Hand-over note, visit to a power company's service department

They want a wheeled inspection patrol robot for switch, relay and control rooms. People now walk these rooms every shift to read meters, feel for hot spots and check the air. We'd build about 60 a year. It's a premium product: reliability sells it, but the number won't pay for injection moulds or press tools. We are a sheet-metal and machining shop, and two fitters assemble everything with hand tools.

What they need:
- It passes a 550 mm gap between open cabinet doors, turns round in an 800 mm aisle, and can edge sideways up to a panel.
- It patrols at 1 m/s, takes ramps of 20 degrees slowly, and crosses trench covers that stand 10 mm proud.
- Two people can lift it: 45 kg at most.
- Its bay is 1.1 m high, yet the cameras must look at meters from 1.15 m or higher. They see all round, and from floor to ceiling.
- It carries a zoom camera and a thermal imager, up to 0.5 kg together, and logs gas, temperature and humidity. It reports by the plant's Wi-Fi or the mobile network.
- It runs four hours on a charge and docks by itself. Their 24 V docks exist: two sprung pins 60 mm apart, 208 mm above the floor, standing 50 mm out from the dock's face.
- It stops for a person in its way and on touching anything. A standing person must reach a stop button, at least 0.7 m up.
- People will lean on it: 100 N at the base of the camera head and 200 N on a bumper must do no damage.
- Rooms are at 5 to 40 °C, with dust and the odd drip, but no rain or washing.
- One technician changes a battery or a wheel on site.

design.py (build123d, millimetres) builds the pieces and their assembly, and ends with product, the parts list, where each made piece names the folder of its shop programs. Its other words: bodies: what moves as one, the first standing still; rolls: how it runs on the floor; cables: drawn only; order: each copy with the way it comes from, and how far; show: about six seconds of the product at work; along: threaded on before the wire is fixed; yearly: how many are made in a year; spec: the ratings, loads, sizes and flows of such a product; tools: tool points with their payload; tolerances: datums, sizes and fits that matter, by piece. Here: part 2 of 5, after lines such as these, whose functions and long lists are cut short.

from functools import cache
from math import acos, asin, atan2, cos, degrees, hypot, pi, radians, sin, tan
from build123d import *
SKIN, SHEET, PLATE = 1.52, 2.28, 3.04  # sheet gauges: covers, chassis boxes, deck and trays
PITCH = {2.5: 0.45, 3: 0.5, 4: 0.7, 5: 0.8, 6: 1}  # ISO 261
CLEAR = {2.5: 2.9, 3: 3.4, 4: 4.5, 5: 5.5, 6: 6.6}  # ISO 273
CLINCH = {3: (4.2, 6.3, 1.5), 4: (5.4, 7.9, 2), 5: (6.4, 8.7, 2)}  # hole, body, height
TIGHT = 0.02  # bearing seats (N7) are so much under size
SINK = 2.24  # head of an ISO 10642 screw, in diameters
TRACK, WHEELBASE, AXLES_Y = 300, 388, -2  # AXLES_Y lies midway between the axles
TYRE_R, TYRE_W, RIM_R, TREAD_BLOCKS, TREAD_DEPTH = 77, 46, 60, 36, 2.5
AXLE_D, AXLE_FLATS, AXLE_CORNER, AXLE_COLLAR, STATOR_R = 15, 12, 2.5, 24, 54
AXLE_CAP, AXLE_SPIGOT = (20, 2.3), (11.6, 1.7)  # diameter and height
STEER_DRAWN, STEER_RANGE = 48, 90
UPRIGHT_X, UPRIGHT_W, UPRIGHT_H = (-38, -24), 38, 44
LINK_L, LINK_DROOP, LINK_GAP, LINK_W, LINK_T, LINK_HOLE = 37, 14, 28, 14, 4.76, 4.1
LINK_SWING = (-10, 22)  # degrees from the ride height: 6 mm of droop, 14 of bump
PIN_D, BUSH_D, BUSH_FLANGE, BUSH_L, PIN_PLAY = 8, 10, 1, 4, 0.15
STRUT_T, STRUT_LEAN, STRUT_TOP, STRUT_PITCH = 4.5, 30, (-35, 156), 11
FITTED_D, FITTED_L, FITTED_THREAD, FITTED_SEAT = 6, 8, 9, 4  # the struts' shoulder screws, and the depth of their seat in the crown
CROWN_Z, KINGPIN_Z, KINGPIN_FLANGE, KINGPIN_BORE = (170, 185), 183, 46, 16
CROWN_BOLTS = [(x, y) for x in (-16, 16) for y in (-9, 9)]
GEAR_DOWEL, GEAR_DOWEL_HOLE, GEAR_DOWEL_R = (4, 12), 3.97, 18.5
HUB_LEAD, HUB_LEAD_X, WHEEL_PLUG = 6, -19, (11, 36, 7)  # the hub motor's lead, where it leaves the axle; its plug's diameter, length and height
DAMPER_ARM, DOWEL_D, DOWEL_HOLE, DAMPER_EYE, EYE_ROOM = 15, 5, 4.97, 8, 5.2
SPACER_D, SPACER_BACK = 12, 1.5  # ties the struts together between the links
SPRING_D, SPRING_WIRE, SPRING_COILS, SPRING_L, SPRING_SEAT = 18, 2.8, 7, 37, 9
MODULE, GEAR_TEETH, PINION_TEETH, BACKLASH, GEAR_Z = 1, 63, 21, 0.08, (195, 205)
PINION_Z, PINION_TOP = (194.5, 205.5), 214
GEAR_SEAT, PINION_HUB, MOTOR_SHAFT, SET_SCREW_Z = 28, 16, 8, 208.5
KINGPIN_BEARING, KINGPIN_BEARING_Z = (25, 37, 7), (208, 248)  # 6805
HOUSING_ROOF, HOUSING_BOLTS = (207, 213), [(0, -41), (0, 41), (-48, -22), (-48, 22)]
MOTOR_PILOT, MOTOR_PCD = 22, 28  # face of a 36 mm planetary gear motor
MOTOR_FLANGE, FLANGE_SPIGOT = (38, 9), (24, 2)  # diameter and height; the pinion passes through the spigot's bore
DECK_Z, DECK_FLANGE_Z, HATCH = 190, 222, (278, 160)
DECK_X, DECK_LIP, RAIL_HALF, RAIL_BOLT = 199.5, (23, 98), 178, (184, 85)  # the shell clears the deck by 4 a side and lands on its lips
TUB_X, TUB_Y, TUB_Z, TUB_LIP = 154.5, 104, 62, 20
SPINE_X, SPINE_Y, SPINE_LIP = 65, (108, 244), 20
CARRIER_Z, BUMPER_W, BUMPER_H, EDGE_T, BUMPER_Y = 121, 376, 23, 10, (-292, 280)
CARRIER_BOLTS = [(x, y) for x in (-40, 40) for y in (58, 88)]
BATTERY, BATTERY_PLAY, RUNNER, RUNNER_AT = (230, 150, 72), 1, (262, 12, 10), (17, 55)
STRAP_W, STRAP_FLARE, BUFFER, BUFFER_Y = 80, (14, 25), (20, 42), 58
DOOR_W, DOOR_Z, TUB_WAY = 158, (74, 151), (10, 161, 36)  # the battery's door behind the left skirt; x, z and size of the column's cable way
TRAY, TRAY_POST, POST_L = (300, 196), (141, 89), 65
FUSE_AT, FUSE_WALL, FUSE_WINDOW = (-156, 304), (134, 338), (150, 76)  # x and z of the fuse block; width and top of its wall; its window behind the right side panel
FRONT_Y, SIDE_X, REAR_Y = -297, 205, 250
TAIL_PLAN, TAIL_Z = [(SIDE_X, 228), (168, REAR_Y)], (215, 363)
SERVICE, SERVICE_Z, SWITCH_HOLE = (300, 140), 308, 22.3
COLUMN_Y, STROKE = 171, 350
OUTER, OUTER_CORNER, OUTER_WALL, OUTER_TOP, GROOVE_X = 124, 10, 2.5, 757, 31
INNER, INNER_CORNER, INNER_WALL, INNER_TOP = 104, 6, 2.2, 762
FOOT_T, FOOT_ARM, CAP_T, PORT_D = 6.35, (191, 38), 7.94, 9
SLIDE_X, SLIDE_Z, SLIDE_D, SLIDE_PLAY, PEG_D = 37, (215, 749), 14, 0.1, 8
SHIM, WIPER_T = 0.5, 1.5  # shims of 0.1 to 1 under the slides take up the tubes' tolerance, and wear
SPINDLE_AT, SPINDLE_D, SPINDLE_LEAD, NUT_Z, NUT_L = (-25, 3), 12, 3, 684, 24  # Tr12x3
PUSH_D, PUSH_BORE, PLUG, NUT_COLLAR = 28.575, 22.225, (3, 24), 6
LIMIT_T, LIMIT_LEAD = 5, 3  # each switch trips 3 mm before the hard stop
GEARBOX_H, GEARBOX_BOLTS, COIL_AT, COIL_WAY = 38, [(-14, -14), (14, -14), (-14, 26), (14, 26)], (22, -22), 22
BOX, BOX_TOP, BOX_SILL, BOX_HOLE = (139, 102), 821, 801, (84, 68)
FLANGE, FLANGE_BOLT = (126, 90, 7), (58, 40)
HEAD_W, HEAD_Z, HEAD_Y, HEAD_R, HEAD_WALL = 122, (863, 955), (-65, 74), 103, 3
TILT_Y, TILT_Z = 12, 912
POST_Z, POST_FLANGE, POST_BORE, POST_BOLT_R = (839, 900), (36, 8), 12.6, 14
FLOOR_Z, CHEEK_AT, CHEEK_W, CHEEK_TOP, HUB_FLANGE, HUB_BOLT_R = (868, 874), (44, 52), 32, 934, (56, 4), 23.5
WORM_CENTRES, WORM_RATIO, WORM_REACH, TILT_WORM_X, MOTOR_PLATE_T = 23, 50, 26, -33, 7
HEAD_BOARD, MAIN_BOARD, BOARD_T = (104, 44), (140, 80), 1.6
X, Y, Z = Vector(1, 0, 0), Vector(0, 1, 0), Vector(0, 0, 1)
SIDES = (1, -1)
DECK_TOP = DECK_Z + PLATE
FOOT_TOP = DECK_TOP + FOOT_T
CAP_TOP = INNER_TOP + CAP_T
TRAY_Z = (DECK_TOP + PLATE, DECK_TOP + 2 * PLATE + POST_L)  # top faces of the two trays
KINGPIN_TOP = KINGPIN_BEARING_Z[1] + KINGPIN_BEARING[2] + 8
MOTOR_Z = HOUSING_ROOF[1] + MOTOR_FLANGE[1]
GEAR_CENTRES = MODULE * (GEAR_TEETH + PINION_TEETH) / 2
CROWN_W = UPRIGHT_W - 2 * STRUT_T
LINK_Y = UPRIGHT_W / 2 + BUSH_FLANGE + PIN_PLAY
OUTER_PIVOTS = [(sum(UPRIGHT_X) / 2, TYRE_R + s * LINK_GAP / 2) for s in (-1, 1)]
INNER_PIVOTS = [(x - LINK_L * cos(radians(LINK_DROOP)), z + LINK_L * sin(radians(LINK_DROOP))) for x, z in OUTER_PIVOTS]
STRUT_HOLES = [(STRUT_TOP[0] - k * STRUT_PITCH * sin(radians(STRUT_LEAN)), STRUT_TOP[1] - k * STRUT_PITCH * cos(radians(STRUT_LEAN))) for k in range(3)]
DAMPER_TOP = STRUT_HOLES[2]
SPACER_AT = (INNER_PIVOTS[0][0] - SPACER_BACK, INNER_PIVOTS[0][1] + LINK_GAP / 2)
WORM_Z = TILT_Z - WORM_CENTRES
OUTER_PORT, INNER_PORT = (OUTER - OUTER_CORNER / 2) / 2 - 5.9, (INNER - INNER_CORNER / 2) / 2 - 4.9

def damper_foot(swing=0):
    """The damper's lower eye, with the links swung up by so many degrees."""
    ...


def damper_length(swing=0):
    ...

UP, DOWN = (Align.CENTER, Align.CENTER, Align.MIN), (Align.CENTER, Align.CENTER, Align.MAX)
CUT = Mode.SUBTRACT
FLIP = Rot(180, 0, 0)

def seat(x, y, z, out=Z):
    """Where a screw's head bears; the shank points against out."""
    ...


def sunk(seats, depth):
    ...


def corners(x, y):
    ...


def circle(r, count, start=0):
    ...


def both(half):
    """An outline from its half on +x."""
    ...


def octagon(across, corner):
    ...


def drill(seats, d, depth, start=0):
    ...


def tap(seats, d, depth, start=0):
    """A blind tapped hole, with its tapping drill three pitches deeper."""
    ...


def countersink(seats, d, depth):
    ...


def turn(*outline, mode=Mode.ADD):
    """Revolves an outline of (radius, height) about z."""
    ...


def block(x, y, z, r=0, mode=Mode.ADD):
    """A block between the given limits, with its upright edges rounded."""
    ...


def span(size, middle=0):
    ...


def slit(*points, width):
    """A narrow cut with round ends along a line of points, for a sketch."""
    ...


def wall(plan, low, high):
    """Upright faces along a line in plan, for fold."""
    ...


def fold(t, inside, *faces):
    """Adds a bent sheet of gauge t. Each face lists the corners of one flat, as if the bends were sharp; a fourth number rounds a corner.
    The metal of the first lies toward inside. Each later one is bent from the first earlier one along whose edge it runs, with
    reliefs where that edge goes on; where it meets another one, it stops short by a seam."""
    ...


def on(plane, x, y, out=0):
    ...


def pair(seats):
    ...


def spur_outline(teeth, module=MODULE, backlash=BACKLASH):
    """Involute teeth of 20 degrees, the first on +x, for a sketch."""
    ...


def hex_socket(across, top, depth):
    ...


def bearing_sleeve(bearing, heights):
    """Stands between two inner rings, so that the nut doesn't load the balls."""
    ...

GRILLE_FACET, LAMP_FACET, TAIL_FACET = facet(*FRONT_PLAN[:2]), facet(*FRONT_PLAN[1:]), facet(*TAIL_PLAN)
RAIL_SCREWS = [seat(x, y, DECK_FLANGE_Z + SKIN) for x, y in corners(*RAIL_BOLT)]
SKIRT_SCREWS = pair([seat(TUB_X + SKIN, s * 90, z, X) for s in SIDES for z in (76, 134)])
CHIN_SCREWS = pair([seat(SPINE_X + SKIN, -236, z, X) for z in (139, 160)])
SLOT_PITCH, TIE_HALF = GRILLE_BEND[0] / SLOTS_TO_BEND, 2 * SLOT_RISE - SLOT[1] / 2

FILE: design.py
@cache
def make_cable_tie():
    """Through two slots of the grille and round the light bar; z = 0 is the grille's face."""
    half = TIE_HALF
    with BuildPart() as part:
        with BuildSketch(Plane.YZ):
            with Locations((0, -(SKIN + 10) / 2)):
                RectangleRounded(2 * half + 2, SKIN + 12, 1)
                Rectangle(2 * half, SKIN + 10, mode=CUT)
        extrude(amount=1.7, both=True)
        block(span(5.5), (-half - 1, 4.5 - half), (0.5, 5), 0.8)
    return part.part


@cache
def grommet(hole, bore, t):
    """For a sheet of gauge t, whose face is z = 0."""
    r = hole / 2
    with BuildPart() as part:
        turn((bore / 2, 1.2), (r + 2, 1.2), (r + 2, 0), (r, 0), (r, -t), (r + 2, -t), (r + 2, -t - 1.2), (bore / 2, -t - 1.2))
    return part.part


@cache
def make_stop_button():
    with BuildPart() as part:
        turn((0, 30), (14, 29), (20, 25), (20, 20), (9, 17), (9, 9), (14.5, 8), (14.5, 0), (11, 0), (11, -14), (10.5, -14), (10.5, -42), (0, -42))
    return part.part


@cache
def make_release_switch():
    with BuildPart() as part:
        turn((0, 7), (13, 7), (14.5, 5), (14.5, 0), (11, 0), (11, -14), (10.5, -14), (10.5, -40), (0, -40))
        block(span(6), span(24), (7, 20), 2)
    return part.part


@cache
def make_main_switch():
    """Its neck comes through the panel from inside; its two studs are at the back."""
    with BuildPart() as part:
        block(span(40), span(40), (-34, -SKIN), 6)
        turn((0, 9), (10, 9), (11, 8), (11, -SKIN), (0, -SKIN))
        block(span(6), span(19), (9, 24), 2)
        with Locations(*[(s * 9, 0, -34) for s in SIDES]):
            Cylinder(3, 10, align=DOWN)
    return part.part


@cache
def make_charge_socket():
    with BuildPart() as part:
        turn((0, -2), (6, -2), (6, 6), (7.5, 6), (7.5, 2), (9.5, 2), (9.5, 0), (8, 0), (8, -12), (0, -12))
    return part.part


# ================================================================ steering module; x points outward along the axle, the origin is under the kingpin
STATIONS = {"front left": (1, -1, STEER_DRAWN), "front right": (-1, -1, 0), "rear left": (1, 1, 0), "rear right": (-1, 1, 0)}
MOUNTS = [Pos(a * TRACK / 2, AXLES_Y + b * WHEELBASE / 2) * Rot(0, 0, 90 - 90 * a) for a, b, _ in STATIONS.values()]
FORKS = [m * Rot(0, 0, angle) for m, (_, _, angle) in zip(MOUNTS, STATIONS.values())]
PINIONS = [m * Pos(-GEAR_CENTRES, 0) * Rot(0, 0, -angle * GEAR_TEETH / PINION_TEETH) for m, (_, _, angle) in zip(MOUNTS, STATIONS.values())]
HOUSING_SCREWS = [seat(x, y, DECK_Z, -Z) for x, y in HOUSING_BOLTS]
MOTOR_SCREWS = [seat(x - GEAR_CENTRES, y, MOTOR_Z - 5, -Z) for x, y in circle(MOTOR_PCD / 2, 4, 45)]
FLANGE_SCREWS = [seat(x, y, MOTOR_Z) for x, y in HOUSING_BOLTS[2:]]
CROWN_SCREWS = [seat(x, y, CROWN_Z[0] + 4.5, -Z) for x, y in CROWN_BOLTS]
STRUT_SCREWS = [seat(x, s * UPRIGHT_W / 2, z, Y * s) for s in SIDES for x, z in STRUT_HOLES[:2]]
PIVOTS = [INNER_PIVOTS[0], OUTER_PIVOTS[0], INNER_PIVOTS[1], OUTER_PIVOTS[1]]  # lower link's, then upper link's
BUSHES = [seat(x, s * UPRIGHT_W / 2, z, Y * s) for x, z in INNER_PIVOTS + OUTER_PIVOTS for s in SIDES]
PINS = [seat(x, -LINK_Y, z, Y) for x, z in PIVOTS]
PIN_SCREWS = [seat(x, s * (LINK_Y + LINK_T), z, Y * s) for x, z in PIVOTS for s in SIDES]
SPACER = seat(SPACER_AT[0], -CROWN_W / 2, SPACER_AT[1], Y)
SPACER_SCREWS = [seat(SPACER_AT[0], s * UPRIGHT_W / 2, SPACER_AT[1], Y * s) for s in SIDES]
LINKS = [Pos(x, y, z) * Rot(0, LINK_DROOP, 0) * Rot(90, 0, 0) for x, z in INNER_PIVOTS for y in (LINK_Y + LINK_T, -LINK_Y)]
STRUTS = [Pos(0, y, 0) * Rot(90, 0, 0) for y in (UPRIGHT_W / 2, -CROWN_W / 2)]
AXLE = seat(0, 0, TYRE_R, X)
AXLE_SCREW = seat(UPRIGHT_X[0] - AXLE_CAP[1], 0, TYRE_R, -X)
CROWN_BACK = [(-33, CROWN_Z[1]), (DAMPER_TOP[0] - 7, DAMPER_TOP[1] + 4)]
BACK_RUN = Vector(CROWN_BACK[1][0] - CROWN_BACK[0][0], 0, CROWN_BACK[1][1] - CROWN_BACK[0][1])
WHEEL_PLUG_AT = Plane((CROWN_BACK[0][0], 0, CROWN_BACK[0][1]), x_dir=BACK_RUN, z_dir=Y.cross(BACK_RUN)).location * Pos(41, 0)
DAMPER = Pos(DAMPER_TOP[0], 0, DAMPER_TOP[1]) * Rot(0, degrees(asin((DAMPER_TOP[0] - damper_foot()[0]) / damper_length())), 0)
PINION_SCREW = seat(MOTOR_SHAFT / 2 - 1 + 5, 0, SET_SCREW_Z, X)


@cache
def make_steering_housing():
    """Bearing tower and motor seat over the greased gear chamber, which the deck and the kingpin's seal close."""
    (_, outside, width), (low, high) = KINGPIN_BEARING, KINGPIN_BEARING_Z
    wheel, pinion = MODULE * GEAR_TEETH / 2 + 3, MOTOR_PCD / 2 + 3
    with BuildPart() as part:
        with BuildSketch(Plane.XY.offset(DECK_TOP)) as plan:
            Circle(wheel + 3.5)
            with Locations((-GEAR_CENTRES, 0)):
                Circle(pinion + 3.5)
            with Locations(*HOUSING_BOLTS):
                Circle(6)
            fillet(plan.vertices().filter_by(lambda v: all(abs(hypot(v.X - x, v.Y - y) - 6) > 0.01 or abs(v.Y - y) > 0.01 for x, y in HOUSING_BOLTS) and abs(v.Y) > 0.01), 5)
        extrude(amount=HOUSING_ROOF[1] - DECK_TOP)
        with Locations((0, 0, HOUSING_ROOF[1])):
            Cylinder(outside / 2 + 3.5, high + width - HOUSING_ROOF[1], align=UP)
        with BuildSketch(Plane.XY.offset(DECK_TOP)):
            Circle(wheel)
            with Locations((-GEAR_CENTRES, 0)):
                Circle(pinion)
        extrude(amount=HOUSING_ROOF[0] - DECK_TOP, mode=CUT)
        r, roof, top = (outside - TIGHT) / 2, HOUSING_ROOF[0], high + width
        turn((0, roof), (r + 0.4, roof), (r, roof + 0.4), (r, low + width), (r - 1.5, low + width), (r - 1.5, high), (r, high), (r, top - 0.4), (r + 0.4, top), (0, top), mode=CUT)
        drill([Pos(-GEAR_CENTRES, 0, HOUSING_ROOF[1])], FLANGE_SPIGOT[0], HOUSING_ROOF[1] - roof)
        drill(HOUSING_SCREWS, 5, HOUSING_ROOF[1] - DECK_TOP, PLATE)
    return part.part


@cache
def make_motor_flange():
    """Two screws from above free it, and motor and pinion lift out with it."""
    (across, t), (spigot, depth), axis = MOTOR_FLANGE, FLANGE_SPIGOT, Pos(-GEAR_CENTRES, 0, MOTOR_Z)
    with BuildPart() as part:
        with BuildSketch(Plane.XY.offset(MOTOR_Z)) as plan:
            with Locations((-GEAR_CENTRES, 0)):
                Circle(across / 2)
            slit(HOUSING_BOLTS[2], (-GEAR_CENTRES, 0), HOUSING_BOLTS[3], width=12)
            fillet(plan.vertices().filter_by(lambda v: abs(hypot(v.X + GEAR_CENTRES, v.Y) - across / 2) < 0.01 and abs(v.Y) > 0.01), 5)
        extrude(amount=-t)
        with Locations(*sunk([axis], t)):
            Cylinder(spigot / 2 - 0.02, depth, align=DOWN)
        chamfer(part.edges().group_by(Axis.Z)[0], 0.4)
        drill([axis], MOTOR_PILOT + 0.05, 2.1)
        chamfer(part.faces().sort_by(Axis.Z)[-1].inner_wires()[0].edges(), 0.3)
        drill([axis], PINION_HUB + 1, t + depth)
        drill(MOTOR_SCREWS, CLEAR[3], 5)
        drill(MOTOR_SCREWS, 5.8, t, -t)
        drill(FLANGE_SCREWS, CLEAR[5], t)
    return part.part


@cache
def make_kingpin():
    r, bore, flange, shoulder = KINGPIN_BEARING[0] / 2, KINGPIN_BORE / 2, KINGPIN_FLANGE / 2 - 0.03, KINGPIN_BEARING_Z[0]
    top, gear = KINGPIN_TOP, GEAR_SEAT / 2 - 0.02  # the gear slips on and a dowel clocks it; M25x1.5 at the top
    with BuildPart() as part:
        turn((bore + 1, KINGPIN_Z), (flange - 0.5, KINGPIN_Z), (flange, KINGPIN_Z + 0.5), (flange, GEAR_Z[0]), (gear, GEAR_Z[0]), (gear, shoulder - 0.5), (gear - 0.3, shoulder), (r, shoulder),
             (r, top - 10), (r - 1.2, top - 10), (r - 1.2, top - 7), (r, top - 7), (r, top - 1), (r - 1, top), (bore + 1, top), (bore, top - 1), (bore, KINGPIN_Z + 1))
        drill([Pos(x, y, GEAR_Z[0]) for x, y in CROWN_BOLTS], CLEAR[4], GEAR_Z[0] - KINGPIN_Z)
        drill([Pos(0, GEAR_DOWEL_R, GEAR_Z[0])], GEAR_DOWEL_HOLE, GEAR_Z[0] - KINGPIN_Z)
    return part.part


@cache
def make_kingpin_seal():
    """A V-ring stretched over the kingpin's flange; its lip, drawn as free, runs on the deck's underside at z = 0."""
    r, low = KINGPIN_FLANGE / 2 - 0.6, CROWN_Z[1] - DECK_Z
    with BuildPart() as part:
        turn((r, low), (r + 4, low), (r + 4, low + 2.4), (r + 1.5, low + 2.4), (r + 5.5, -0.3), (r + 5, 0.5), (r, low + 3))
    return part.part


@cache
def make_kingpin_grommet():
    """Slit, laid round the wheel's lead and pushed into the top of the kingpin, which is z = 0."""
    r, bore = KINGPIN_BORE / 2 + 0.2, HUB_LEAD / 2 + 0.1
    with BuildPart() as part:
        turn((bore, -8), (r - 1, -8), (r, -6), (r, 0), (r + 2.5, 0), (r + 2.5, 2), (bore, 2))
    return part.part


@cache
def make_kingpin_sleeve():
    return bearing_sleeve(KINGPIN_BEARING, KINGPIN_BEARING_Z)


@cache
def make_steering_gear():
    face = GEAR_Z[1] - GEAR_Z[0]
    with BuildPart() as part:
        with BuildSketch():
            spur_outline(GEAR_TEETH)
        extrude(amount=face)
        r = GEAR_SEAT / 2
        turn((0, 0), (r + 0.5, 0), (r, 0.5), (r, face), (0, face), mode=CUT)
        drill([Pos(x, y, face) for x, y in CROWN_BOLTS], 4, face)
        drill([Pos(0, GEAR_DOWEL_R, face)], GEAR_DOWEL[0] + 0.1, face)
    return part.part


@cache
def make_steering_pinion():
    with BuildPart() as part:
        with BuildSketch(Plane.XY.offset(PINION_Z[0])):
            spur_outline(PINION_TEETH)
        extrude(amount=PINION_Z[1] - PINION_Z[0])
        with Locations((0, 0, PINION_Z[1])):
            Cylinder(PINION_HUB / 2, PINION_TOP - PINION_Z[1], align=UP)
        drill([Pos(0, 0, PINION_TOP)], MOTOR_SHAFT, PINION_TOP - PINION_Z[0])
        drill([PINION_SCREW], 4, PINION_HUB / 2)
    return part.part


@cache
def make_crown():
    """Joins the kingpin to the struts, over the tyre, and takes the damper's upper eye."""
    (low, top), (x, z) = CROWN_Z, DAMPER_TOP
    with BuildPart() as part:
        with BuildSketch(Plane.XZ) as side:
            Polygon((27, low), (27, top), *CROWN_BACK, (x - 7, z - 6), (x + 6, z - 6), (-27, 152), (-27, low), align=None)
            fillet(side.vertices().sort_by_distance((-27, low, 0))[0], 7)
        extrude(amount=CROWN_W / 2, both=True)
        drill([Pos(0, 0, top)], KINGPIN_FLANGE, top - KINGPIN_Z)
        block((-50, 8), span(8), (low + 3, top), 3.5, CUT)  # way of the wheel's cable
        block((x - 12, x + 20), span(DAMPER_EYE + 0.4), (z - 8, z + EYE_ROOM), mode=CUT)
        drill(CROWN_SCREWS, CLEAR[4], KINGPIN_Z - low)
        drill(CROWN_SCREWS, 7.6, 4.5, -4.5)
        drill(STRUT_SCREWS[:2], 5, CROWN_W, STRUT_T)
        drill(STRUT_SCREWS, FITTED_D, FITTED_SEAT, STRUT_T)
        drill([seat(x, CROWN_W / 2, z, Y)], DOWEL_HOLE, CROWN_W)
    return part.part


@cache
def make_fitted_screw():
    """Its ground shoulder passes through the strut into the crown, and takes the shear as a dowel does."""
    r, tip = FITTED_D / 2 - 0.01, -FITTED_L - FITTED_THREAD
    with BuildPart() as part:
        turn((0, 3), (4.1, 3), (4.5, 2.6), (4.5, 0), (r, 0), (r, -FITTED_L), (2.5, -FITTED_L), (2.5, tip + 0.5), (2, tip), (0, tip))
        hex_socket(3, 3, 2.2)
    return part.part


@cache
def make_wheel_plug():
    """A mated pair of round keyed plugs along x, in its holder on the crown's back, which is z = 0."""
    d, length, height = WHEEL_PLUG
    with BuildPart() as part:
        block((-14, 4), span(d - 2), (0, height), 1)
        with Locations((0, 0, height)):
            Cylinder(d / 2, length, rotation=(0, 90, 0))
    return part.part


@cache
def make_strut(t=STRUT_T):
    """Lies flat: x outward, y up. It is ground to thickness, which sets the links' end play."""
    with BuildPart() as part:
        with BuildSketch():
            slit(STRUT_TOP, INNER_PIVOTS[1], width=12)
            slit(*INNER_PIVOTS, width=16)
            with Locations(*STRUT_HOLES[:2]):
                Circle(FITTED_D / 2, mode=CUT)
            with Locations(*INNER_PIVOTS):
                Circle(BUSH_D / 2, mode=CUT)
            with Locations(SPACER_AT):
                Circle(CLEAR[5] / 2, mode=CUT)
        extrude(amount=t)
    return part.part


@cache
def make_strut_spacer():
    """Closes the fork's foot, so that both struts share the wheel's torque."""
    r = SPACER_D / 2
    with BuildPart() as part:
        turn((0, 0), (r - 0.3, 0), (r, 0.3), (r, CROWN_W - 0.3), (r - 0.3, CROWN_W), (0, CROWN_W))
        tap([Pos(0, 0, CROWN_W), FLIP], 5, 9)
    return part.part


@cache
def make_link():
    with BuildPart() as part:
        with BuildSketch():
            slit((0, 0), (LINK_L, 0), width=LINK_W)
            with Locations((0, 0), (LINK_L, 0)):
                Circle(LINK_HOLE / 2, mode=CUT)
            with Locations((DAMPER_ARM, 0)):
                Circle(DOWEL_HOLE / 2, mode=CUT)
        extrude(amount=LINK_T)
    return part.part


@cache
def make_link_pin():
    r, length = PIN_D / 2 - 0.02, 2 * LINK_Y
    with BuildPart() as part:
        turn((0, 0), (r - 0.3, 0), (r, 0.3), (r, length - 0.3), (r - 0.3, length), (0, length))
        tap([Pos(0, 0, length), FLIP], 4, 9)
    return part.part


def axle_section(play=0):
    """The hub motor's axle with its two flats, for a sketch."""
    with BuildSketch(mode=Mode.PRIVATE) as section:
        Circle(AXLE_D / 2 - play)
        Rectangle(AXLE_D, AXLE_FLATS - 2 * play, mode=Mode.INTERSECT)
        fillet(section.vertices().filter_by(lambda v: abs(v.Y) > 1), AXLE_CORNER - play)
    add(section.sketch)


@cache
def make_upright():
    """The flats of its hole take the wheel's torque."""
    with BuildPart() as part:
        block(UPRIGHT_X, span(UPRIGHT_W), span(UPRIGHT_H, TYRE_R))
        with BuildSketch(Plane(seat(UPRIGHT_X[1], 0, TYRE_R, X))):
            axle_section()
        extrude(amount=UPRIGHT_X[0] - UPRIGHT_X[1], mode=CUT)
        chamfer(part.faces().sort_by(Axis.X)[-1].inner_wires()[0].edges(), 0.5)
        drill([seat(x, UPRIGHT_W / 2, z, Y) for x, z in OUTER_PIVOTS], BUSH_D, UPRIGHT_W)
    return part.part


@cache
def make_axle_cap():
    """Lies behind the upright; the screw through it draws the axle's collar against the other face."""
    (d, t), (spigot, depth), bore, head = AXLE_CAP, AXLE_SPIGOT, CLEAR[6] / 2, SINK * 3
    with BuildPart() as part:
        turn((head, 0), (d / 2, 0), (d / 2, -t), (spigot / 2, -t), (spigot / 2, 0.3 - t - depth), (spigot / 2 - 0.3, -t - depth), (bore, -t - depth), (bore, bore - head))
    return part.part


@cache
def make_bush():
    with BuildPart() as part:
        turn((PIN_D / 2 + 0.02, -BUSH_L), (BUSH_D / 2, -BUSH_L), (BUSH_D / 2, 0), (7, 0), (7, BUSH_FLANGE), (PIN_D / 2 + 0.02, BUSH_FLANGE))
    return part.part


def coil_spring():
    with BuildPart() as part:
        Cylinder(SPRING_D / 2, SPRING_L, align=UP)
        Cylinder(SPRING_D / 2 - SPRING_WIRE, SPRING_L, align=UP, mode=CUT)
    return part.part


@cache
def make_front_spring():
    return coil_spring()


@cache
def make_rear_spring():
    return coil_spring()


PISTON_Z = -24  # the piston's top, below the damper's upper eye
AXLE_END = seat(0, 0, UPRIGHT_X[0] + AXLE_SPIGOT[1] + 0.3, -Z)  # short of the cap, so that the screw clamps the upright


@cache
def make_damper():
    """The cylinder; its eye is the origin. The piston meets its ends at full droop and full bump."""
    longer, shorter = (abs(damper_length(swing) - damper_length()) for swing in LINK_SWING)
    with BuildPart() as part:
        turn((0, 2 - SPRING_SEAT), (SPRING_D / 2, 2 - SPRING_SEAT), (SPRING_D / 2, -SPRING_SEAT), (5.8, -SPRING_SEAT), (5.8, PISTON_Z - 14), (2.03, PISTON_Z - 14), (2.03, PISTON_Z - 3 - longer),
             (4.5, PISTON_Z - 3 - longer), (4.5, PISTON_Z + shorter), (0, PISTON_Z + shorter))
        block(span(7), span(DAMPER_EYE), (2 - SPRING_SEAT, 0))
        Cylinder(4.5, DAMPER_EYE, rotation=(90, 0, 0))
        Cylinder(DOWEL_D / 2 + 0.03, DAMPER_EYE, rotation=(90, 0, 0), mode=CUT)
    return part.part

@cache
def make_damper_rod():
    cup, eye = -SPRING_SEAT - SPRING_L, -damper_length()
    with BuildPart() as part:
        turn((0, PISTON_Z), (4.45, PISTON_Z), (4.45, PISTON_Z - 3), (2, PISTON_Z - 3), (2, cup - 2), (3.5, cup - 2), (3.5, cup - 4), (2.2, cup - 5), (2.2, eye), (0, eye))
        with Locations((0, 0, eye)):
            Cylinder(4.5, DAMPER_EYE, rotation=(90, 0, 0))
            Cylinder(DOWEL_D / 2 + 0.03, DAMPER_EYE, rotation=(90, 0, 0), mode=CUT)
    return part.part


@cache
def make_spring_cup():
    """Slid onto the rod from the side; the spring then holds its rim down over the rod's shoulder."""
    with BuildPart() as part:
        turn((2.05, 0), (3.55, 0), (3.55, -1), (6, -1), (SPRING_D / 2, 0), (SPRING_D / 2, 2), (2.05, 2))
        block(span(4.1), (0, SPRING_D), (-1, 2), mode=CUT)
    return part.part


@cache
def make_hub_stator():
    """Axle and stator of the hub motor, along z; the lead leaves through the side of the axle's collar."""
    shoulder, collar = UPRIGHT_X[1], AXLE_COLLAR / 2
    with BuildPart() as part:
        turn((0, shoulder), (collar, shoulder), (collar, -10), (15, -10), (15, -2), (44, -2), (44, -13), (STATOR_R, -13), (STATOR_R, 19), (36, 19), (36, 3), (14, 3), (14, 26), (8, 26), (8, 36), (0, 36))
        with BuildSketch(Plane.XY.offset(shoulder)):
            axle_section(0.02)
        extrude(amount=AXLE_END.position.Z - shoulder)
        drill([AXLE_END], 6, 20)
    return part.part


@cache
def make_hub_rotor():
    w, seal, gap = TYRE_W / 2, AXLE_COLLAR / 2 + 0.04, STATOR_R + 0.6
    with BuildPart() as part:
        turn((seal, -14), (32, -14), (40, -19), (50, -19), (53, 1 - w), (RIM_R, 1 - w), (RIM_R, w - 1), (55, w - 1), (52, w + 1), (52, 35), (50, 37), (35, 43), (21, 43), (20, 44.5),
             (17, 44.5), (16, 43), (10, 43), (9, 45), (0, 45), (0, 36.5), (8.04, 36.5), (8.04, 26.1), (16, 26.1), (18, 32), (46, 30), (48, 20), (gap, 20), (gap, -15), (42, -15), (33, -10.1), (seal, -10.1))
        drill([seat(x, y, -19, -Z) for x, y in circle(44, 6)], 6, 1.5)
    return part.part


@cache
def make_tyre():
    """Solid tyre with two rows of interlocking blocks."""
    w, root, pitch = TYRE_W / 2, TYRE_R - TREAD_DEPTH, 2 * pi * TYRE_R / TREAD_BLOCKS
    p, g = pitch / 2, 0.7
    with BuildPart() as tread:
        with BuildSketch(Plane.YZ.offset(root - 4)):
            Polygon((0, g - 2.5), (p - g, 2.5 + g / 2), (p - g, 9), (p - g + 5, 13), (p - g + 4, w - 0.5), (g - p + 4, w - 0.5), (g - p + 5, 12.5), (g - p, 8.5), (g - p, 2.5 + g / 2), align=None)
        extrude(amount=TREAD_DEPTH + 5)
    with BuildPart() as part:
        turn((RIM_R, 1 - w), (RIM_R + 2, -w), (root - 2, -w), (root - 1, 2 - w), (root, -10), (root, 10), (root - 1, w - 2), (root - 2, w), (RIM_R + 2, w), (RIM_R, w - 1))
        with PolarLocations(0, TREAD_BLOCKS):
            add([tread.part, Rot(0, 0, 180 / TREAD_BLOCKS) * FLIP * tread.part])
        with BuildSketch(Plane.XZ):
            with BuildLine():
                Polyline((TYRE_R - 2, w), (TYRE_R + 5, w), (TYRE_R + 5, -w), (TYRE_R - 2, -w))
                ThreePointArc((TYRE_R - 2, -w), (TYRE_R, 0), (TYRE_R - 2, w))
            make_face()
        revolve(axis=Axis.Z, mode=CUT)
    return part.part


@cache
def make_steering_motor():
    """36 mm planetary gear motor with encoder; its face is z = 0."""
    with BuildPart() as part:
        turn((4.04, -2), (MOTOR_PILOT / 2, -2), (MOTOR_PILOT / 2, 0), (18, 0), (18, 36), (17.5, 36.5), (17.5, 82), (16, 82), (16, 96), (0, 96), (0, 12), (6, 12), (6, 7.9), (4.04, 7.9))
        drill([seat(x, y, 0, -Z) for x, y in circle(MOTOR_PCD / 2, 4, 45)], 3, 7)
    return part.part


@cache
def make_steering_motor_shaft():
    with BuildPart() as part:
        turn((0, -26), (3.5, -26), (MOTOR_SHAFT / 2 - 0.01, -25.5), (MOTOR_SHAFT / 2 - 0.01, 8), (5.9, 8), (5.9, 11.9), (0, 11.9))
        block((MOTOR_SHAFT / 2 - 1, MOTOR_SHAFT), span(MOTOR_SHAFT), (-26, -6), mode=CUT)
    return part.part


# ================================================================ chassis
TUB_SCREWS = pair([seat(TUB_X + 11, y, DECK_TOP) for y in (-80, 0, 80)])
SPINE_BOLTS = [(s * (SPINE_X + 11), COLUMN_Y + y) for s in SIDES for y in (-48, 48)]
SPINE_SCREWS = [seat(x, -y, DECK_TOP) for x, y in SPINE_BOLTS]
FOOT_SCREWS = [seat(x, y, FOOT_TOP) for x, y in SPINE_BOLTS]
ARM_SCREWS = pair([seat(FOOT_ARM[0] - 10, COLUMN_Y - OUTER / 2 - 3 + FOOT_ARM[1] / 2, FOOT_TOP)])
BUMPERS = [Pos(0, BUMPER_Y[0]), Pos(0, BUMPER_Y[1]) * Rot(0, 0, 180)]
CARRIER_SCREWS = [b * seat(x, y, CARRIER_Z - SHEET, -Z) for b in BUMPERS for x, y in CARRIER_BOLTS]
BATTERY_Z = TUB_Z + SHEET + RUNNER[2]  # level with the door's sill
BATTERY_PLUG_Z = BATTERY_Z + 50
STRAP_SCREWS = [seat(x, y, TUB_Z, -Z) for x, y in corners(STRAP_W / 2 - 12, BATTERY[1] / 2 + 15.5)]
RUNNERS = [Pos(RUNNER_AT[0], s * RUNNER_AT[1], TUB_Z + SHEET) for s in SIDES]
RUNNER_SCREWS = [seat(s * (RUNNER[0] / 2 - 30), 0, -SHEET, -Z) for s in SIDES]
BUFFERS = [seat(TUB_X, s * BUFFER_Y, BATTERY_Z + BATTERY[2] / 2, X) for s in SIDES]  # on the left skirt; they press the battery against its stop
TUB_GROMMET = seat(TUB_WAY[0], TUB_Y, TUB_WAY[1], Y)
POSTS = [seat(x, y, TRAY_Z[0]) for x, y in corners(*TRAY_POST)]
TRAY_SCREWS = [seat(x, y, TRAY_Z[1]) for x, y in corners(*TRAY_POST)]
COLUMN = Pos(0, COLUMN_Y)
COIL_HOLE = COLUMN * seat(*COIL_AT, FOOT_TOP)
EDGE_LEAD_Y, EDGE_LEAD_Z = 175, CARRIER_Z - 12  # where the leads of the safety edges rise through the spines
EDGE_SCREWS = [seat(x, SHEET, EDGE_LEAD_Z, Y) for x in (-178, -90, 90, 178)]

# Bought boxes: size and places. Screws go through the ears at their ends in y, where the sockets are, with 35 mm or more of room for plugs.
UNITS = {"Wheel driver": ((97, 134, 31), [Pos(s * 82, 0, TRAY_Z[0]) for s in SIDES]),
         "Steering driver": ((56, 68, 24), [Pos(s * 36, -156, DECK_TOP) for s in SIDES]),
         "Lift controller": ((44, 36, 22), [Pos(0, 50, TRAY_Z[0])]),
         "Contactor": ((44, 40, 48), [Pos(0, -46, TRAY_Z[0])]),
         "Fuse block": ((132, 44, 32), [seat(FUSE_AT[0], 0, FUSE_AT[1], -X)]),
         "Gas module": ((44, 84, 62), [Pos(0, -252, DECK_TOP) * Rot(0, 0, 90)]),
         "Computer": ((116, 140, 48), [Pos(-72, 0, TRAY_Z[1])]),
         "Router": ((64, 64, 26), [Pos(62, 52, TRAY_Z[1]) * Rot(0, 0, 90)]),
         "Converter": ((42, 56, 26), [Pos(-130, -124, DECK_TOP) * Rot(0, 0, 90)])}
EAR = (8, 2)  # length, thickness


def ear_holes(name):
    width, length, _ = UNITS[name][0]
    return [Pos(x, s * (length + EAR[0]) / 2, EAR[1]) for x in ((8 - width / 2, width / 2 - 8) if width > 60 else (0,)) for s in SIDES]


def unit_screws(z):
    """The screws of all boxes that stand on the plate whose top is at z."""
    return [place * hole for name, (_, places) in UNITS.items() for place in places for hole in ear_holes(name) if abs(place.position.Z - z) < 0.01]


FUSE_SCREWS = [UNITS["Fuse block"][1][0] * hole for hole in ear_holes("Fuse block")]
MAIN_BOARD_AT = Pos(68, -44, TRAY_Z[1] + 8)
MAIN_BOARD_HOLES = corners(MAIN_BOARD[0] / 2 - 5, MAIN_BOARD[1] / 2 - 5)
MAIN_SOCKETS = {**{name: (17 * (k - 3), -33) for k, name in enumerate(("head", "supply", "contactor", "front edge", "light bar", "lamp 3", "lamp 1"))},
                **{name: (17 * (k - 3), 33) for k, name in enumerate(("computer", "drives", "rear edge", "stop", "release", "lamp 4", "lamp 2"))}}
BOARD_POSTS = [MAIN_BOARD_AT * Pos(x, y, -8) for x, y in MAIN_BOARD_HOLES]
CABLE_WAY = (64, 84, 101)  # width, and from where to where in y: at both edges of the lower tray
GUARDS = [seat(0, s * y, z - PLATE / 2, Y * s * out) for y, z, out in ((CABLE_WAY[2], DECK_TOP, -1), (CABLE_WAY[1], TRAY_Z[0], 1)) for s in SIDES]


@cache
def make_deck():
    """Its side flanges run past both axles; their rounded lips lead the shell in and carry it."""
    x, inset, flange, (lip, half) = DECK_X, 4, (-210, 210), DECK_LIP
    front = [(on(GRILLE_FACET, 0, 0, -14)[0], FRONT_Y + 14), on(LAMP_FACET, 0, 0, -14)[:2]]
    with BuildPart() as part:
        fold(PLATE, Z, [(a, y, DECK_Z) for a, y in both([*front, (x - 10, flange[0]), (x, flange[0]), (x, flange[1]), (x - 5, TAIL_PLAN[0][1] - 10), (158, REAR_Y - inset + 2)])],
             *[face for s in SIDES for face in wall([(s * x, flange[0]), (s * x, flange[1])], DECK_Z, DECK_FLANGE_Z)],
             *[[(s * x, -half, DECK_FLANGE_Z), (s * x, half, DECK_FLANGE_Z), (s * (x - lip), half, DECK_FLANGE_Z, 4), (s * (x - lip), -half, DECK_FLANGE_Z, 4)] for s in SIDES])
        block(span(HATCH[0]), span(HATCH[1]), (DECK_Z, DECK_TOP), 10, CUT)
        block(span(CABLE_WAY[0]), span(2 * CABLE_WAY[2]), (DECK_Z, DECK_TOP), 4, CUT)
        drill([m * Pos(0, 0, DECK_TOP) for m in MOUNTS], KINGPIN_FLANGE + 2, PLATE)
        drill([m * s for m in MOUNTS for s in HOUSING_SCREWS] + SPINE_SCREWS + TUB_SCREWS, CLEAR[5], PLATE)
        drill(FOOT_SCREWS, CLEAR[5], PLATE, FOOT_T)
        drill(ARM_SCREWS, CLINCH[5][0], PLATE, FOOT_T)
        drill([COIL_HOLE], COIL_WAY + 14, PLATE, FOOT_T)
        drill([seat(0, -EDGE_LEAD_Y, DECK_TOP)], 10, PLATE)
        drill(POSTS, CLINCH[4][0], PLATE, PLATE)
        drill(RAIL_SCREWS, CLINCH[5][0], PLATE, SKIN)
        drill(unit_screws(DECK_TOP), 3, PLATE, EAR[1])
    return part.part


@cache
def make_tub():
    x, y = TUB_X, TUB_Y
    with BuildPart() as part:
        faces = [[(a, b, TUB_Z) for a, b in both([(x, -y), (x, y)])]]
        for s in SIDES:
            faces += wall([(s * x, -y), (s * x, y)], TUB_Z, DECK_Z - SHEET)
            faces.append([(s * a, b, DECK_Z - SHEET) for a, b in [(x, -y), (x, y), (x + TUB_LIP, y), (x + TUB_LIP, -y)]])
        for s in SIDES:
            faces += wall([(-x, s * y), (x, s * y)], TUB_Z, DECK_Z - 0.3)
        fold(SHEET, Z, *faces)
        drill([TUB_GROMMET], TUB_WAY[2], SHEET)
        with BuildSketch(Plane.YZ.offset(x)):
            with Locations((0, sum(DOOR_Z) / 2)):
                RectangleRounded(DOOR_W, DOOR_Z[1] - DOOR_Z[0], 2)
        extrude(amount=-SHEET, mode=CUT)
        drill(TUB_SCREWS, CLINCH[5][0], SHEET, PLATE)
        drill(SKIRT_SCREWS, CLINCH[4][0], SHEET, SKIN)
        drill(STRAP_SCREWS + [runner * s for runner in RUNNERS for s in RUNNER_SCREWS], CLEAR[4], SHEET)
        drill([seat(a, b, TUB_Z, -Z) for a, b in corners(x - 18, y - 18)], 5, SHEET)  # drains
    return part.part


@cache
def make_spine():
    """Hangs under the deck between two wheels and carries a bumper; drawn at the rear."""
    low, (y0, y1) = CARRIER_Z - SHEET, SPINE_Y
    with BuildPart() as part:
        faces = [[(a, b, low) for a, b in both([(SPINE_X, y0), (SPINE_X, y1)])]]
        for s in SIDES:
            faces += wall([(s * SPINE_X, y0), (s * SPINE_X, y1)], low, DECK_Z - SHEET)
            faces.append([(s * a, b, DECK_Z - SHEET) for a, b in [(SPINE_X, y0), (SPINE_X, y1), (SPINE_X + SPINE_LIP, y1), (SPINE_X + SPINE_LIP, y0)]])
        fold(SHEET, Z, *faces)
        drill(FOOT_SCREWS, CLINCH[5][0], SHEET, FOOT_T + PLATE)
        drill([seat(0, EDGE_LEAD_Y, CARRIER_Z)], 10, SHEET)
        drill([Rot(0, 0, 180) * s for s in CHIN_SCREWS], CLINCH[4][0], SHEET, SKIN)
        drill(CARRIER_SCREWS[4:] + [Rot(0, 0, 180) * s for s in CARRIER_SCREWS[:4]], CLEAR[5], SHEET)
    return part.part


@cache
def make_bumper_carrier():
    """The face of its flange is y = 0."""
    x, top = BUMPER_W / 2, CARRIER_Z + SHEET
    with BuildPart() as part:
        fold(SHEET, -Z, [(*p[:2], top, *p[2:]) for p in both([(x, 0), (x, 11), (126, 11, 20), (94, 35, 10), (56, 35, 4), (56, 98, 6)])], *wall([(-x, 0), (x, 0)], top - BUMPER_H, top))
        with BuildSketch(Plane.XY.offset(top)) as windows:
            Polygon((14, 13), (50, 13), (32, 29), (22, 29), align=None)
            Polygon((62, 13), (104, 13), (88, 28), (46, 28), align=None)
            fillet(windows.vertices(), 1.5)
            mirror(about=Plane.YZ)
        extrude(amount=-SHEET, mode=CUT)
        drill([Pos(a, b, top) for a, b in CARRIER_BOLTS], CLINCH[5][0], SHEET)
        drill(EDGE_SCREWS, CLEAR[3], SHEET)
        drill([seat(0, 0, EDGE_LEAD_Z, -Y)], 6, SHEET)
    return part.part


@cache
def make_safety_edge():
    """Hollow rubber profile on its rail: it switches after 1.5 mm and gives 3.5 more. Drawn solid"""
    top = CARRIER_Z + SHEET - 2
    with BuildPart() as part:
        with BuildSketch(Plane.YZ) as section:
            with Locations((-EDGE_T / 2, top - (BUMPER_H - 2) / 2)):
                Rectangle(EDGE_T, BUMPER_H - 2)
            fillet(section.vertices().group_by(Axis.X)[0], 5)
        extrude(amount=BUMPER_W / 2, both=True)
        drill(EDGE_SCREWS, 3, 4.5, SHEET)
    return part.part


@cache
def make_battery():
    face = BATTERY[0] / 2
    with BuildPart() as part:
        block(span(BATTERY[0]), span(BATTERY[1]), (0, BATTERY[2]), 6)
        fillet(part.edges().filter_by(Plane.XY), 3)
        block((face - 2, face + 10), span(32), span(16, BATTERY_PLUG_Z - BATTERY_Z), 2)  # XT90 socket, toward the door
        with BuildSketch(Plane.XY.offset(14)):  # handle
            with Locations((face + 10, 0)):
                RectangleRounded(46, 90, 10)
                RectangleRounded(36, 80, 5, mode=CUT)
        extrude(amount=14)
    return part.part


@cache
def make_battery_runner():
    length, width, t = RUNNER
    with BuildPart() as part:
        block(span(length), span(width), (0, t), 3)
        drill(RUNNER_SCREWS, 4, t, SHEET)
    return part.part


@cache
def make_battery_strap():
    """A fixed tunnel over the battery, with a flared mouth toward the door and a stop at the far end."""
    x, y, top, foot = STRAP_W / 2, BATTERY[1] / 2 + SHEET + 1.5, BATTERY_Z + BATTERY[2] + BATTERY_PLAY + SHEET, TUB_Z + 2 * SHEET
    stop, tongue, (lip, angle) = -BATTERY[0] / 2 - SHEET, 22, STRAP_FLARE
    with BuildPart() as part:
        half = [(x + 8, y - 10), (x, y - 10), (x, y), (-x, y), (-x, tongue + 14), (stop + 8, tongue), (stop, tongue)]
        faces = [[(a, s * b, top) for s in SIDES for a, b in half[::s]]]
        for s in SIDES:
            faces += wall([(-x, s * y), (x, s * y)], foot, top)
            faces.append([(-x, s * y, foot), (x, s * y, foot), (x, s * (y + 19), foot, 4), (-x, s * (y + 19), foot, 4)])
        faces += wall([(stop, -tongue), (stop, tongue)], top - 24, top)
        out, rise = x + 8 + lip * cos(radians(angle)), top + lip * sin(radians(angle))
        faces.append([(x + 8, 10 - y, top), (x + 8, y - 10, top), (out, y - 10, rise, 4), (out, 10 - y, rise, 4)])
        fold(SHEET, -Z, *faces)
        drill(STRAP_SCREWS, CLINCH[4][0], SHEET, SHEET)
    return part.part


@cache
def make_driver_tray():
    with BuildPart() as part:
        block(span(TRAY[0]), span(TRAY[1]), (DECK_TOP, TRAY_Z[0]), 6)
        for s in SIDES:
            block(span(CABLE_WAY[0]), sorted((s * CABLE_WAY[1], s * TRAY[1])), (DECK_TOP, TRAY_Z[0]), 4, CUT)
        drill(POSTS, CLEAR[4], PLATE)
        drill(unit_screws(TRAY_Z[0]), 3, PLATE, EAR[1])
    return part.part


@cache
def make_computer_tray():
    """Its right edge is bent up and carries the fuse block."""
    (x, y), z, (side, _), (width, top) = (size / 2 for size in TRAY), TRAY_Z[1] - PLATE, FUSE_AT, FUSE_WALL
    with BuildPart() as part:
        fold(PLATE, Z, [(x, -y, z, 6), (x, y, z, 6), (side, y, z), (side, -y, z)], [(side, -width / 2, z), (side, width / 2, z), (side, width / 2, top, 4), (side, -width / 2, top, 4)])
        block((-120, -24), span(110), (z, TRAY_Z[1]), 10, CUT)
        block(span(100, MAIN_BOARD_AT.position.X), span(54, MAIN_BOARD_AT.position.Y), (z, TRAY_Z[1]), 10, CUT)
        drill(TRAY_SCREWS, CLEAR[4], PLATE)
        drill(unit_screws(TRAY_Z[1]) + FUSE_SCREWS, 3, PLATE, EAR[1])
        drill(BOARD_POSTS, 3, PLATE)
    return part.part


def sockets(name):
    """The sockets of a bought box: a row in the front and a row in the rear."""
    (width, length, height), _ = UNITS[name]
    count, z = (width - 5) // 18, min(height / 2 + 2, 16)
    row = lambda s: [seat(18 * (k - (count - 1) / 2), s * length / 2, z, Y * s) for k in range(count)]
    return {"front": row(-1), "rear": row(1)}


@cache
def unit(name, fins=0):
    """A bought box with an ear at each end, its sockets, and fins on top if it needs them."""
    (width, length, height), _ = UNITS[name]
    with BuildPart() as part:
        block(span(width), span(length + 2 * EAR[0]), (0, EAR[1]), 2)
        block(span(width), span(length), (0, height), 2)
        if fins:
            with Locations((0, 0, height)):
                with GridLocations((width - 12) / fins, 0, fins, 1):
                    Box((width - 12) / fins - 2, length, 6, align=DOWN, mode=CUT)
        with Locations(*sum(sockets(name).values(), [])):
            Box(13, 9, 4, align=DOWN, mode=CUT)
        drill(ear_holes(name), CLEAR[3], EAR[1])
    return part.part


@cache
def spacer(d, across, length, stud):
    """Hexagon spacer, male below and female above."""
    with BuildPart() as part:
        with BuildSketch():
            RegularPolygon(across / 2, 6, major_radius=False)
        extrude(amount=length)
        Cylinder(d / 2, stud, align=DOWN)
        drill([Pos(0, 0, length)], d, min(length - 2, 10))
    return part.part


@cache
def make_edge_guard():
    """A channel pushed onto the edge of a cable way; z = 0 is that edge."""
    with BuildPart() as part:
        block(span(CABLE_WAY[0] - 10), span(PLATE + 2), (-3, 1))
        fillet(part.edges().filter_by(Axis.X).group_by(Axis.Z)[-1], 1)
        block(span(CABLE_WAY[0]), span(PLATE - 0.2), (-3, 0), mode=CUT)
    return part.part


@cache
def make_control_board():
    with BuildPart() as part:
        block(span(MAIN_BOARD[0]), span(MAIN_BOARD[1]), (0, BOARD_T))
        drill([Pos(x, y, BOARD_T) for x, y in MAIN_BOARD_HOLES], 3.2, BOARD_T)
    return part.part


# ================================================================ lifting column, about its own axis
WALLS = [Rot(0, 0, 90 * k) for k in range(4)]
GAP = (OUTER - INNER) / 2 - OUTER_WALL
SLIDE_H = GAP - SLIDE_PLAY - SHIM
LOWER_SLIDES = [w * seat(INNER / 2, s * (SLIDE_X - 4), SLIDE_Z[0], X) for w in WALLS for s in SIDES]
SLIDE_SCREWS = [w * seat(OUTER / 2, s * SLIDE_X, SLIDE_Z[1], X) for w in WALLS for s in SIDES]
TUBE_SCREWS = [seat(x, y, DECK_TOP, -Z) for x, y in corners(OUTER_PORT, OUTER_PORT)]
CAP_SCREWS = [seat(x, y, CAP_TOP) for x, y in corners(INNER_PORT, INNER_PORT)]
SPINDLE = Pos(*SPINDLE_AT)
PLUG_SCREW = SPINDLE * seat(0, 0, DECK_TOP, -Z)
GEARBOX_SCREWS = [SPINDLE * seat(x, y, CAP_TOP) for x, y in GEARBOX_BOLTS]
PUSH_Z = FOOT_TOP + PLUG[0]
CROSS_SCREWS = [SPINDLE * seat(s * PUSH_D / 2, 0, z, X * s) for z in (PUSH_Z + PLUG[1] - 6, NUT_Z - NUT_L / 2) for s in SIDES]
SPINDLE_Z = (NUT_Z - NUT_L - STROKE, INNER_TOP - GEARBOX_H - 16)  # its end washer meets the nut at full stroke
SPINDLE_PIN = SPINDLE * seat(-9, 0, SPINDLE_Z[1] + 7, X)
STRIP_Y = SPINDLE_AT[1] - PUSH_D / 2 - (GAP - SLIDE_PLAY) - 0.05
STRIP_SCREWS = [seat(SPINDLE_AT[0] + s * 8, STRIP_Y - 14, CAP_TOP) for s in SIDES]
# The upper switch finds the nut's collar near the bottom of the stroke; the lower one loses it near the top.
LIMITS = [seat(SPINDLE_AT[0], STRIP_Y, NUT_Z + NUT_COLLAR - lifted, Y) for lifted in (LIMIT_LEAD, STROKE - LIMIT_LEAD)]
GUIDE_SCREW = seat(SPINDLE_AT[0], STRIP_Y - SHEET, NUT_Z - STROKE - 12, -Y)
SLIDE_SEATS = sunk(SLIDE_SCREWS, OUTER_WALL + SHIM) + sunk([GUIDE_SCREW], SHEET + SHIM)
LIMIT_SCREWS = [at * Pos(s * 7, 0, -SHEET) * FLIP for at in LIMITS for s in SIDES]
BOX_SCREWS = [seat(x, y, CAP_TOP + SKIN) for x, y in [(2, -28), (34, 2), (34, 28), (-25, 10)]]
HEAD_SCREWS = [seat(x, y, BOX_TOP + FLANGE[2]) for x, y in corners(*FLANGE_BOLT)]
WIPER_SCREWS = [seat(x, y, OUTER_TOP + WIPER_T) for x, y in corners(OUTER_PORT, OUTER_PORT)]
STOP_BUTTON = seat(0, BOX[1] / 2, 795, Y)  # on the back of the junction box, in reach of a standing person


def column_section(across, corner, thick, port):
    """A chamfered square tube with a screw port in each corner, for a sketch."""
    Polygon(*octagon(across, corner), align=None)
    Polygon(*octagon(across - 2 * thick, corner - 0.6 * thick), align=None, mode=CUT)
    with Locations(*corners(port, port)):
        Circle(PORT_D / 2)
        Circle((5 - PITCH[5]) / 2, mode=CUT)


@cache
def outer_section():
    with BuildSketch() as section:
        column_section(OUTER, OUTER_CORNER, OUTER_WALL, OUTER_PORT)
        with Locations(*[w * Pos(OUTER / 2, s * GROOVE_X) for w in WALLS for s in SIDES]):
            Rectangle(1, 1.6, mode=CUT)
    return section.sketch


@cache
def inner_section():
    with BuildSketch() as section:
        column_section(INNER, INNER_CORNER, INNER_WALL, INNER_PORT)
    return section.sketch


@cache
def make_outer_tube():
    with BuildPart() as part:
        extrude(Pos(0, 0, FOOT_TOP) * outer_section(), OUTER_TOP - FOOT_TOP)
        drill(TUBE_SCREWS, 5, 16, FOOT_T)
        drill(WIPER_SCREWS, 5, 12, WIPER_T)
        countersink(SLIDE_SCREWS, 3, OUTER_WALL)
    return part.part


@cache
def make_column_wiper():
    """Closes the outer tube's mouth round the inner tube."""
    with BuildPart() as part:
        with BuildSketch(Plane.XY.offset(OUTER_TOP)):
            Polygon(*octagon(OUTER, OUTER_CORNER), align=None)
            Polygon(*octagon(INNER + 1, INNER_CORNER), align=None, mode=CUT)
        extrude(amount=WIPER_T)
        drill(WIPER_SCREWS, CLEAR[5], WIPER_T)
    return part.part


@cache
def make_inner_tube():
    with BuildPart() as part:
        extrude(Pos(0, 0, FOOT_TOP) * inner_section(), INNER_TOP - FOOT_TOP)
        drill(CAP_SCREWS, 5, 14, CAP_T)
        drill(LOWER_SLIDES, PEG_D, INNER_WALL)
    return part.part


@cache
def make_upper_slide():
    """Screwed inside the outer tube's mouth, by a brass insert; z = 0 lies on its shim."""
    r, h = SLIDE_D / 2, SLIDE_H
    with BuildPart() as part:
        turn((2, 0), (r, 0), (r, h - 1), (r - 1, h), (2, h))
    return part.part


@cache
def make_lower_slide():
    """Pressed into the inner tube's foot, where the outer tube shuts it in."""
    r, h, peg = SLIDE_D / 2 + 2, SLIDE_H, PEG_D / 2 + 0.04
    with BuildPart() as part:
        turn((0, -4), (peg - 0.5, -4), (peg, -3.5), (peg, 0), (r, 0), (r, h - 1), (r - 1, h), (0, h))
    return part.part


@cache
def make_column_foot():
    """Its two arms take the column's tipping moment out to the deck's side flanges."""
    (reach, width), x, y = FOOT_ARM, SPINE_X + 19, OUTER / 2 + 3
    with BuildPart() as part:
        with BuildSketch(Plane.XY.offset(DECK_TOP)) as plan:
            Polygon(*both([(reach, -y), (reach, width - y), (x, width - y), (x, y)]), align=None)
            fillet(plan.vertices(), 6)
        extrude(amount=FOOT_T)
        drill([COLUMN.inverse() * s for s in FOOT_SCREWS + ARM_SCREWS], CLEAR[5], FOOT_T)
        countersink([*TUBE_SCREWS, PLUG_SCREW], 5, FOOT_T)
        drill([seat(*COIL_AT, FOOT_TOP)], COIL_WAY, FOOT_T)
    return part.part


@cache
def make_column_cap():
    with BuildPart() as part:
        with BuildSketch(Plane.XY.offset(INNER_TOP)):
            Polygon(*octagon(INNER + 2, INNER_CORNER - 2), align=None)
        extrude(amount=CAP_T)
        countersink(CAP_SCREWS, 5, CAP_T)
        countersink(GEARBOX_SCREWS + STRIP_SCREWS, 4, CAP_T)
        drill(BOX_SCREWS, 4, CAP_T, SKIN)
        drill([seat(*COIL_AT, CAP_TOP)], COIL_WAY, CAP_T)
    return part.part


@cache
def make_push_tube():
    with BuildPart() as part:
        turn((PUSH_BORE / 2, PUSH_Z), (PUSH_D / 2, PUSH_Z), (PUSH_D / 2, NUT_Z), (PUSH_BORE / 2, NUT_Z))
        drill([SPINDLE.inverse() * s for s in CROSS_SCREWS[::2]], CLEAR[4], PUSH_D)
    return part.part


@cache
def make_tube_plug():
    r, (collar, length) = PUSH_BORE / 2 - 0.1, PLUG
    with BuildPart() as part:
        turn((0, 0), (PUSH_D / 2 - 0.2, 0), (PUSH_D / 2 - 0.2, collar), (r, collar), (r, collar + length - 1), (r - 1, collar + length), (0, collar + length))
        tap([FLIP], 5, 12)
        drill([seat(r, 0, collar + length - 6, X)], 4, 2 * r)
    return part.part


@cache
def make_lead_screw():
    low, high = SPINDLE_Z
    with BuildPart() as part:
        turn((0, low), (SPINDLE_D / 2, low), (SPINDLE_D / 2, high), (3.98, high), (3.98, high + 13), (0, high + 13))
        drill([SPINDLE.inverse() * SPINDLE_PIN * FLIP], 3, 18)
        drill([seat(0, 0, low, -Z)], 5, 12)
    return part.part


@cache
def make_lead_nut():
    with BuildPart() as part:
        turn((SPINDLE_D / 2 + 0.05, NUT_Z - NUT_L), (PUSH_BORE / 2 - 0.1, NUT_Z - NUT_L), (PUSH_BORE / 2 - 0.1, NUT_Z), (PUSH_D / 2, NUT_Z), (PUSH_D / 2, NUT_Z + NUT_COLLAR - 1.5),
             (PUSH_D / 2 - 1, NUT_Z + NUT_COLLAR), (SPINDLE_D / 2 + 0.05, NUT_Z + NUT_COLLAR))
        drill([SPINDLE.inverse() * s for s in CROSS_SCREWS[2:]], 4, PUSH_D / 2)
    return part.part


@cache
def make_lift_motor():
    """Worm gear motor with a thrust bearing; it hangs under z = 0."""
    with BuildPart() as part:
        block(span(42), (-21, 33), (-GEARBOX_H, 0), 5)
        with Locations(seat(21, 14, -GEARBOX_H / 2, X)):
            Cylinder(17.5, 50, align=UP)
        turn((0, -GEARBOX_H), (9.04, -GEARBOX_H), (9.04, -24.1), (12, -24.1), (12, -13.9), (0, -13.9), mode=CUT)
        drill([Pos(x, y) for x, y in GEARBOX_BOLTS], 4, 10)
    return part.part


@cache
def make_lift_motor_hub():
    with BuildPart() as part:
        turn((4, -GEARBOX_H - 16), (9, -GEARBOX_H - 16), (9, -24), (11.9, -24), (11.9, -14), (0, -14), (0, -GEARBOX_H - 2), (4, -GEARBOX_H - 2))
        drill([seat(9, 0, -GEARBOX_H - 9, X)], 3, 18)
    return part.part


@cache
def make_switch_strip():
    """Sprung against the push tube, on which a slide at its tip rides and keeps the switches' gap."""
    (x, _), y, low = SPINDLE_AT, STRIP_Y - SHEET, GUIDE_SCREW.position.Z - 9
    with BuildPart() as part:
        fold(SHEET, Y, [(x - 15, y, INNER_TOP - SHEET), (x + 15, y, INNER_TOP - SHEET), (x + 15, y, low, 4), (x - 15, y, low, 4)],
             [(x - 15, y, INNER_TOP - SHEET), (x + 15, y, INNER_TOP - SHEET), (x + 15, y - 19, INNER_TOP - SHEET, 4), (x - 15, y - 19, INNER_TOP - SHEET, 4)])
        drill(STRIP_SCREWS, CLINCH[4][0], SHEET, CAP_T)
        drill(LIMIT_SCREWS, CLEAR[3], SHEET)
        countersink([GUIDE_SCREW], 3, SHEET)
    return part.part


@cache
def make_limit_switch():
    with BuildPart() as part:
        block(span(24), span(10), (0, LIMIT_T), 1)
        drill([seat(s * 7, 0, 0, -Z) for s in SIDES], 3, LIMIT_T - 0.5)
    return part.part


@cache
def make_junction_tray():
    x, y = BOX[0] / 2 - SKIN, BOX[1] / 2
    with BuildPart() as part:
        fold(SKIN, Z, [(a, b, CAP_TOP) for a, b in both([(x, -y), (x, y)])], *wall([(-x, -y), (x, -y)], CAP_TOP, BOX_SILL), *wall([(-x, y), (x, y)], CAP_TOP, BOX_TOP - 5))
        drill(BOX_SCREWS, CLEAR[4], SKIN)
        drill([STOP_BUTTON], SWITCH_HOLE, SKIN)  # IEC 60947-5-1 cut-out
        drill([seat(*COIL_AT, CAP_TOP + SKIN)], COIL_WAY + 5, SKIN)
    return part.part


@cache
def make_junction_hood():
    x, y = BOX[0] / 2, BOX[1] / 2
    with BuildPart() as part:
        fold(SKIN, -Z, [(a, b, BOX_TOP) for a, b in both([(x, -y), (x, y)])],
             *[[(s * x, -y, CAP_TOP, 3), (s * x, y, CAP_TOP, 3), (s * x, y, BOX_TOP), (s * x, -y, BOX_TOP)] for s in SIDES])
        block(span(BOX_HOLE[0]), span(BOX_HOLE[1]), (BOX_TOP - SKIN, BOX_TOP), 5, CUT)
        drill(HEAD_SCREWS, CLINCH[4][0], SKIN, FLANGE[2])
    return part.part


@cache
def plug(width, length, height):
    """A mated pair of keyed plugs on an adhesive holder."""
    with BuildPart() as part:
        block(span(width), span(length), (0, height), 1.5)
        block(span(width / 3), span(length / 2), (height, height + 2), 0.5)
    return part.part


# ================================================================ pan-tilt head, about the pan axis
TILT = seat(0, TILT_Y, TILT_Z, X)
POST_SCREWS = [seat(x, y, POST_Z[0] - 4, -Z) for x, y in circle(POST_BOLT_R, 4, 45)]
HUB_SCREWS = [seat(x, y, FLOOR_Z[0] - HUB_FLANGE[1], -Z) for x, y in circle(HUB_BOLT_R, 3)]
CHEEK_SCREWS = [seat(x, TILT_Y + y, FLOOR_Z[0], -Z) for x, y in corners(sum(CHEEK_AT) / 2, 11)]
HEAD_BOARD_AT, BOARD_HOLES = Pos(0, TILT_Y, CHEEK_TOP), corners(sum(CHEEK_AT) / 2, 11)
HEAD_SOCKETS = {"slip ring": (0, -15), "zoom": (30, -15), "thermal": (-28, -15), "pan": (WORM_CENTRES, 15), "tilt": (TILT_WORM_X, 15)}
LID_POSTS = [seat(x, TILT_Y + y, CHEEK_TOP + BOARD_T) for x, y in BOARD_HOLES]
TUB_SIDE_SCREWS = pair([seat(HEAD_W / 2, TILT_Y + s * 11, 893, X) for s in SIDES])
LID_SCREWS = [seat(x, TILT_Y + y, HEAD_Z[1]) for x, y in BOARD_HOLES]
WORMS = [seat(WORM_CENTRES, WORM_REACH, WORM_Z, -Y), seat(TILT_WORM_X, TILT_Y + WORM_REACH, WORM_Z, -Y)]  # the faces of the pan and tilt motors
WORM_SHAFTS = [worm * Rot(0, 0, a) for worm, a in zip(WORMS, (0, 90))]  # turned into mesh
STEPPER_SCREWS = [Pos(x, y, MOTOR_PLATE_T) for x, y in corners(11.5, 11.5)]  # NEMA 11
PLATE_SCREWS = [seat(s * 7.5, FLOOR_Z[0] - WORM_Z, MOTOR_PLATE_T / 2, -Y) for s in SIDES]
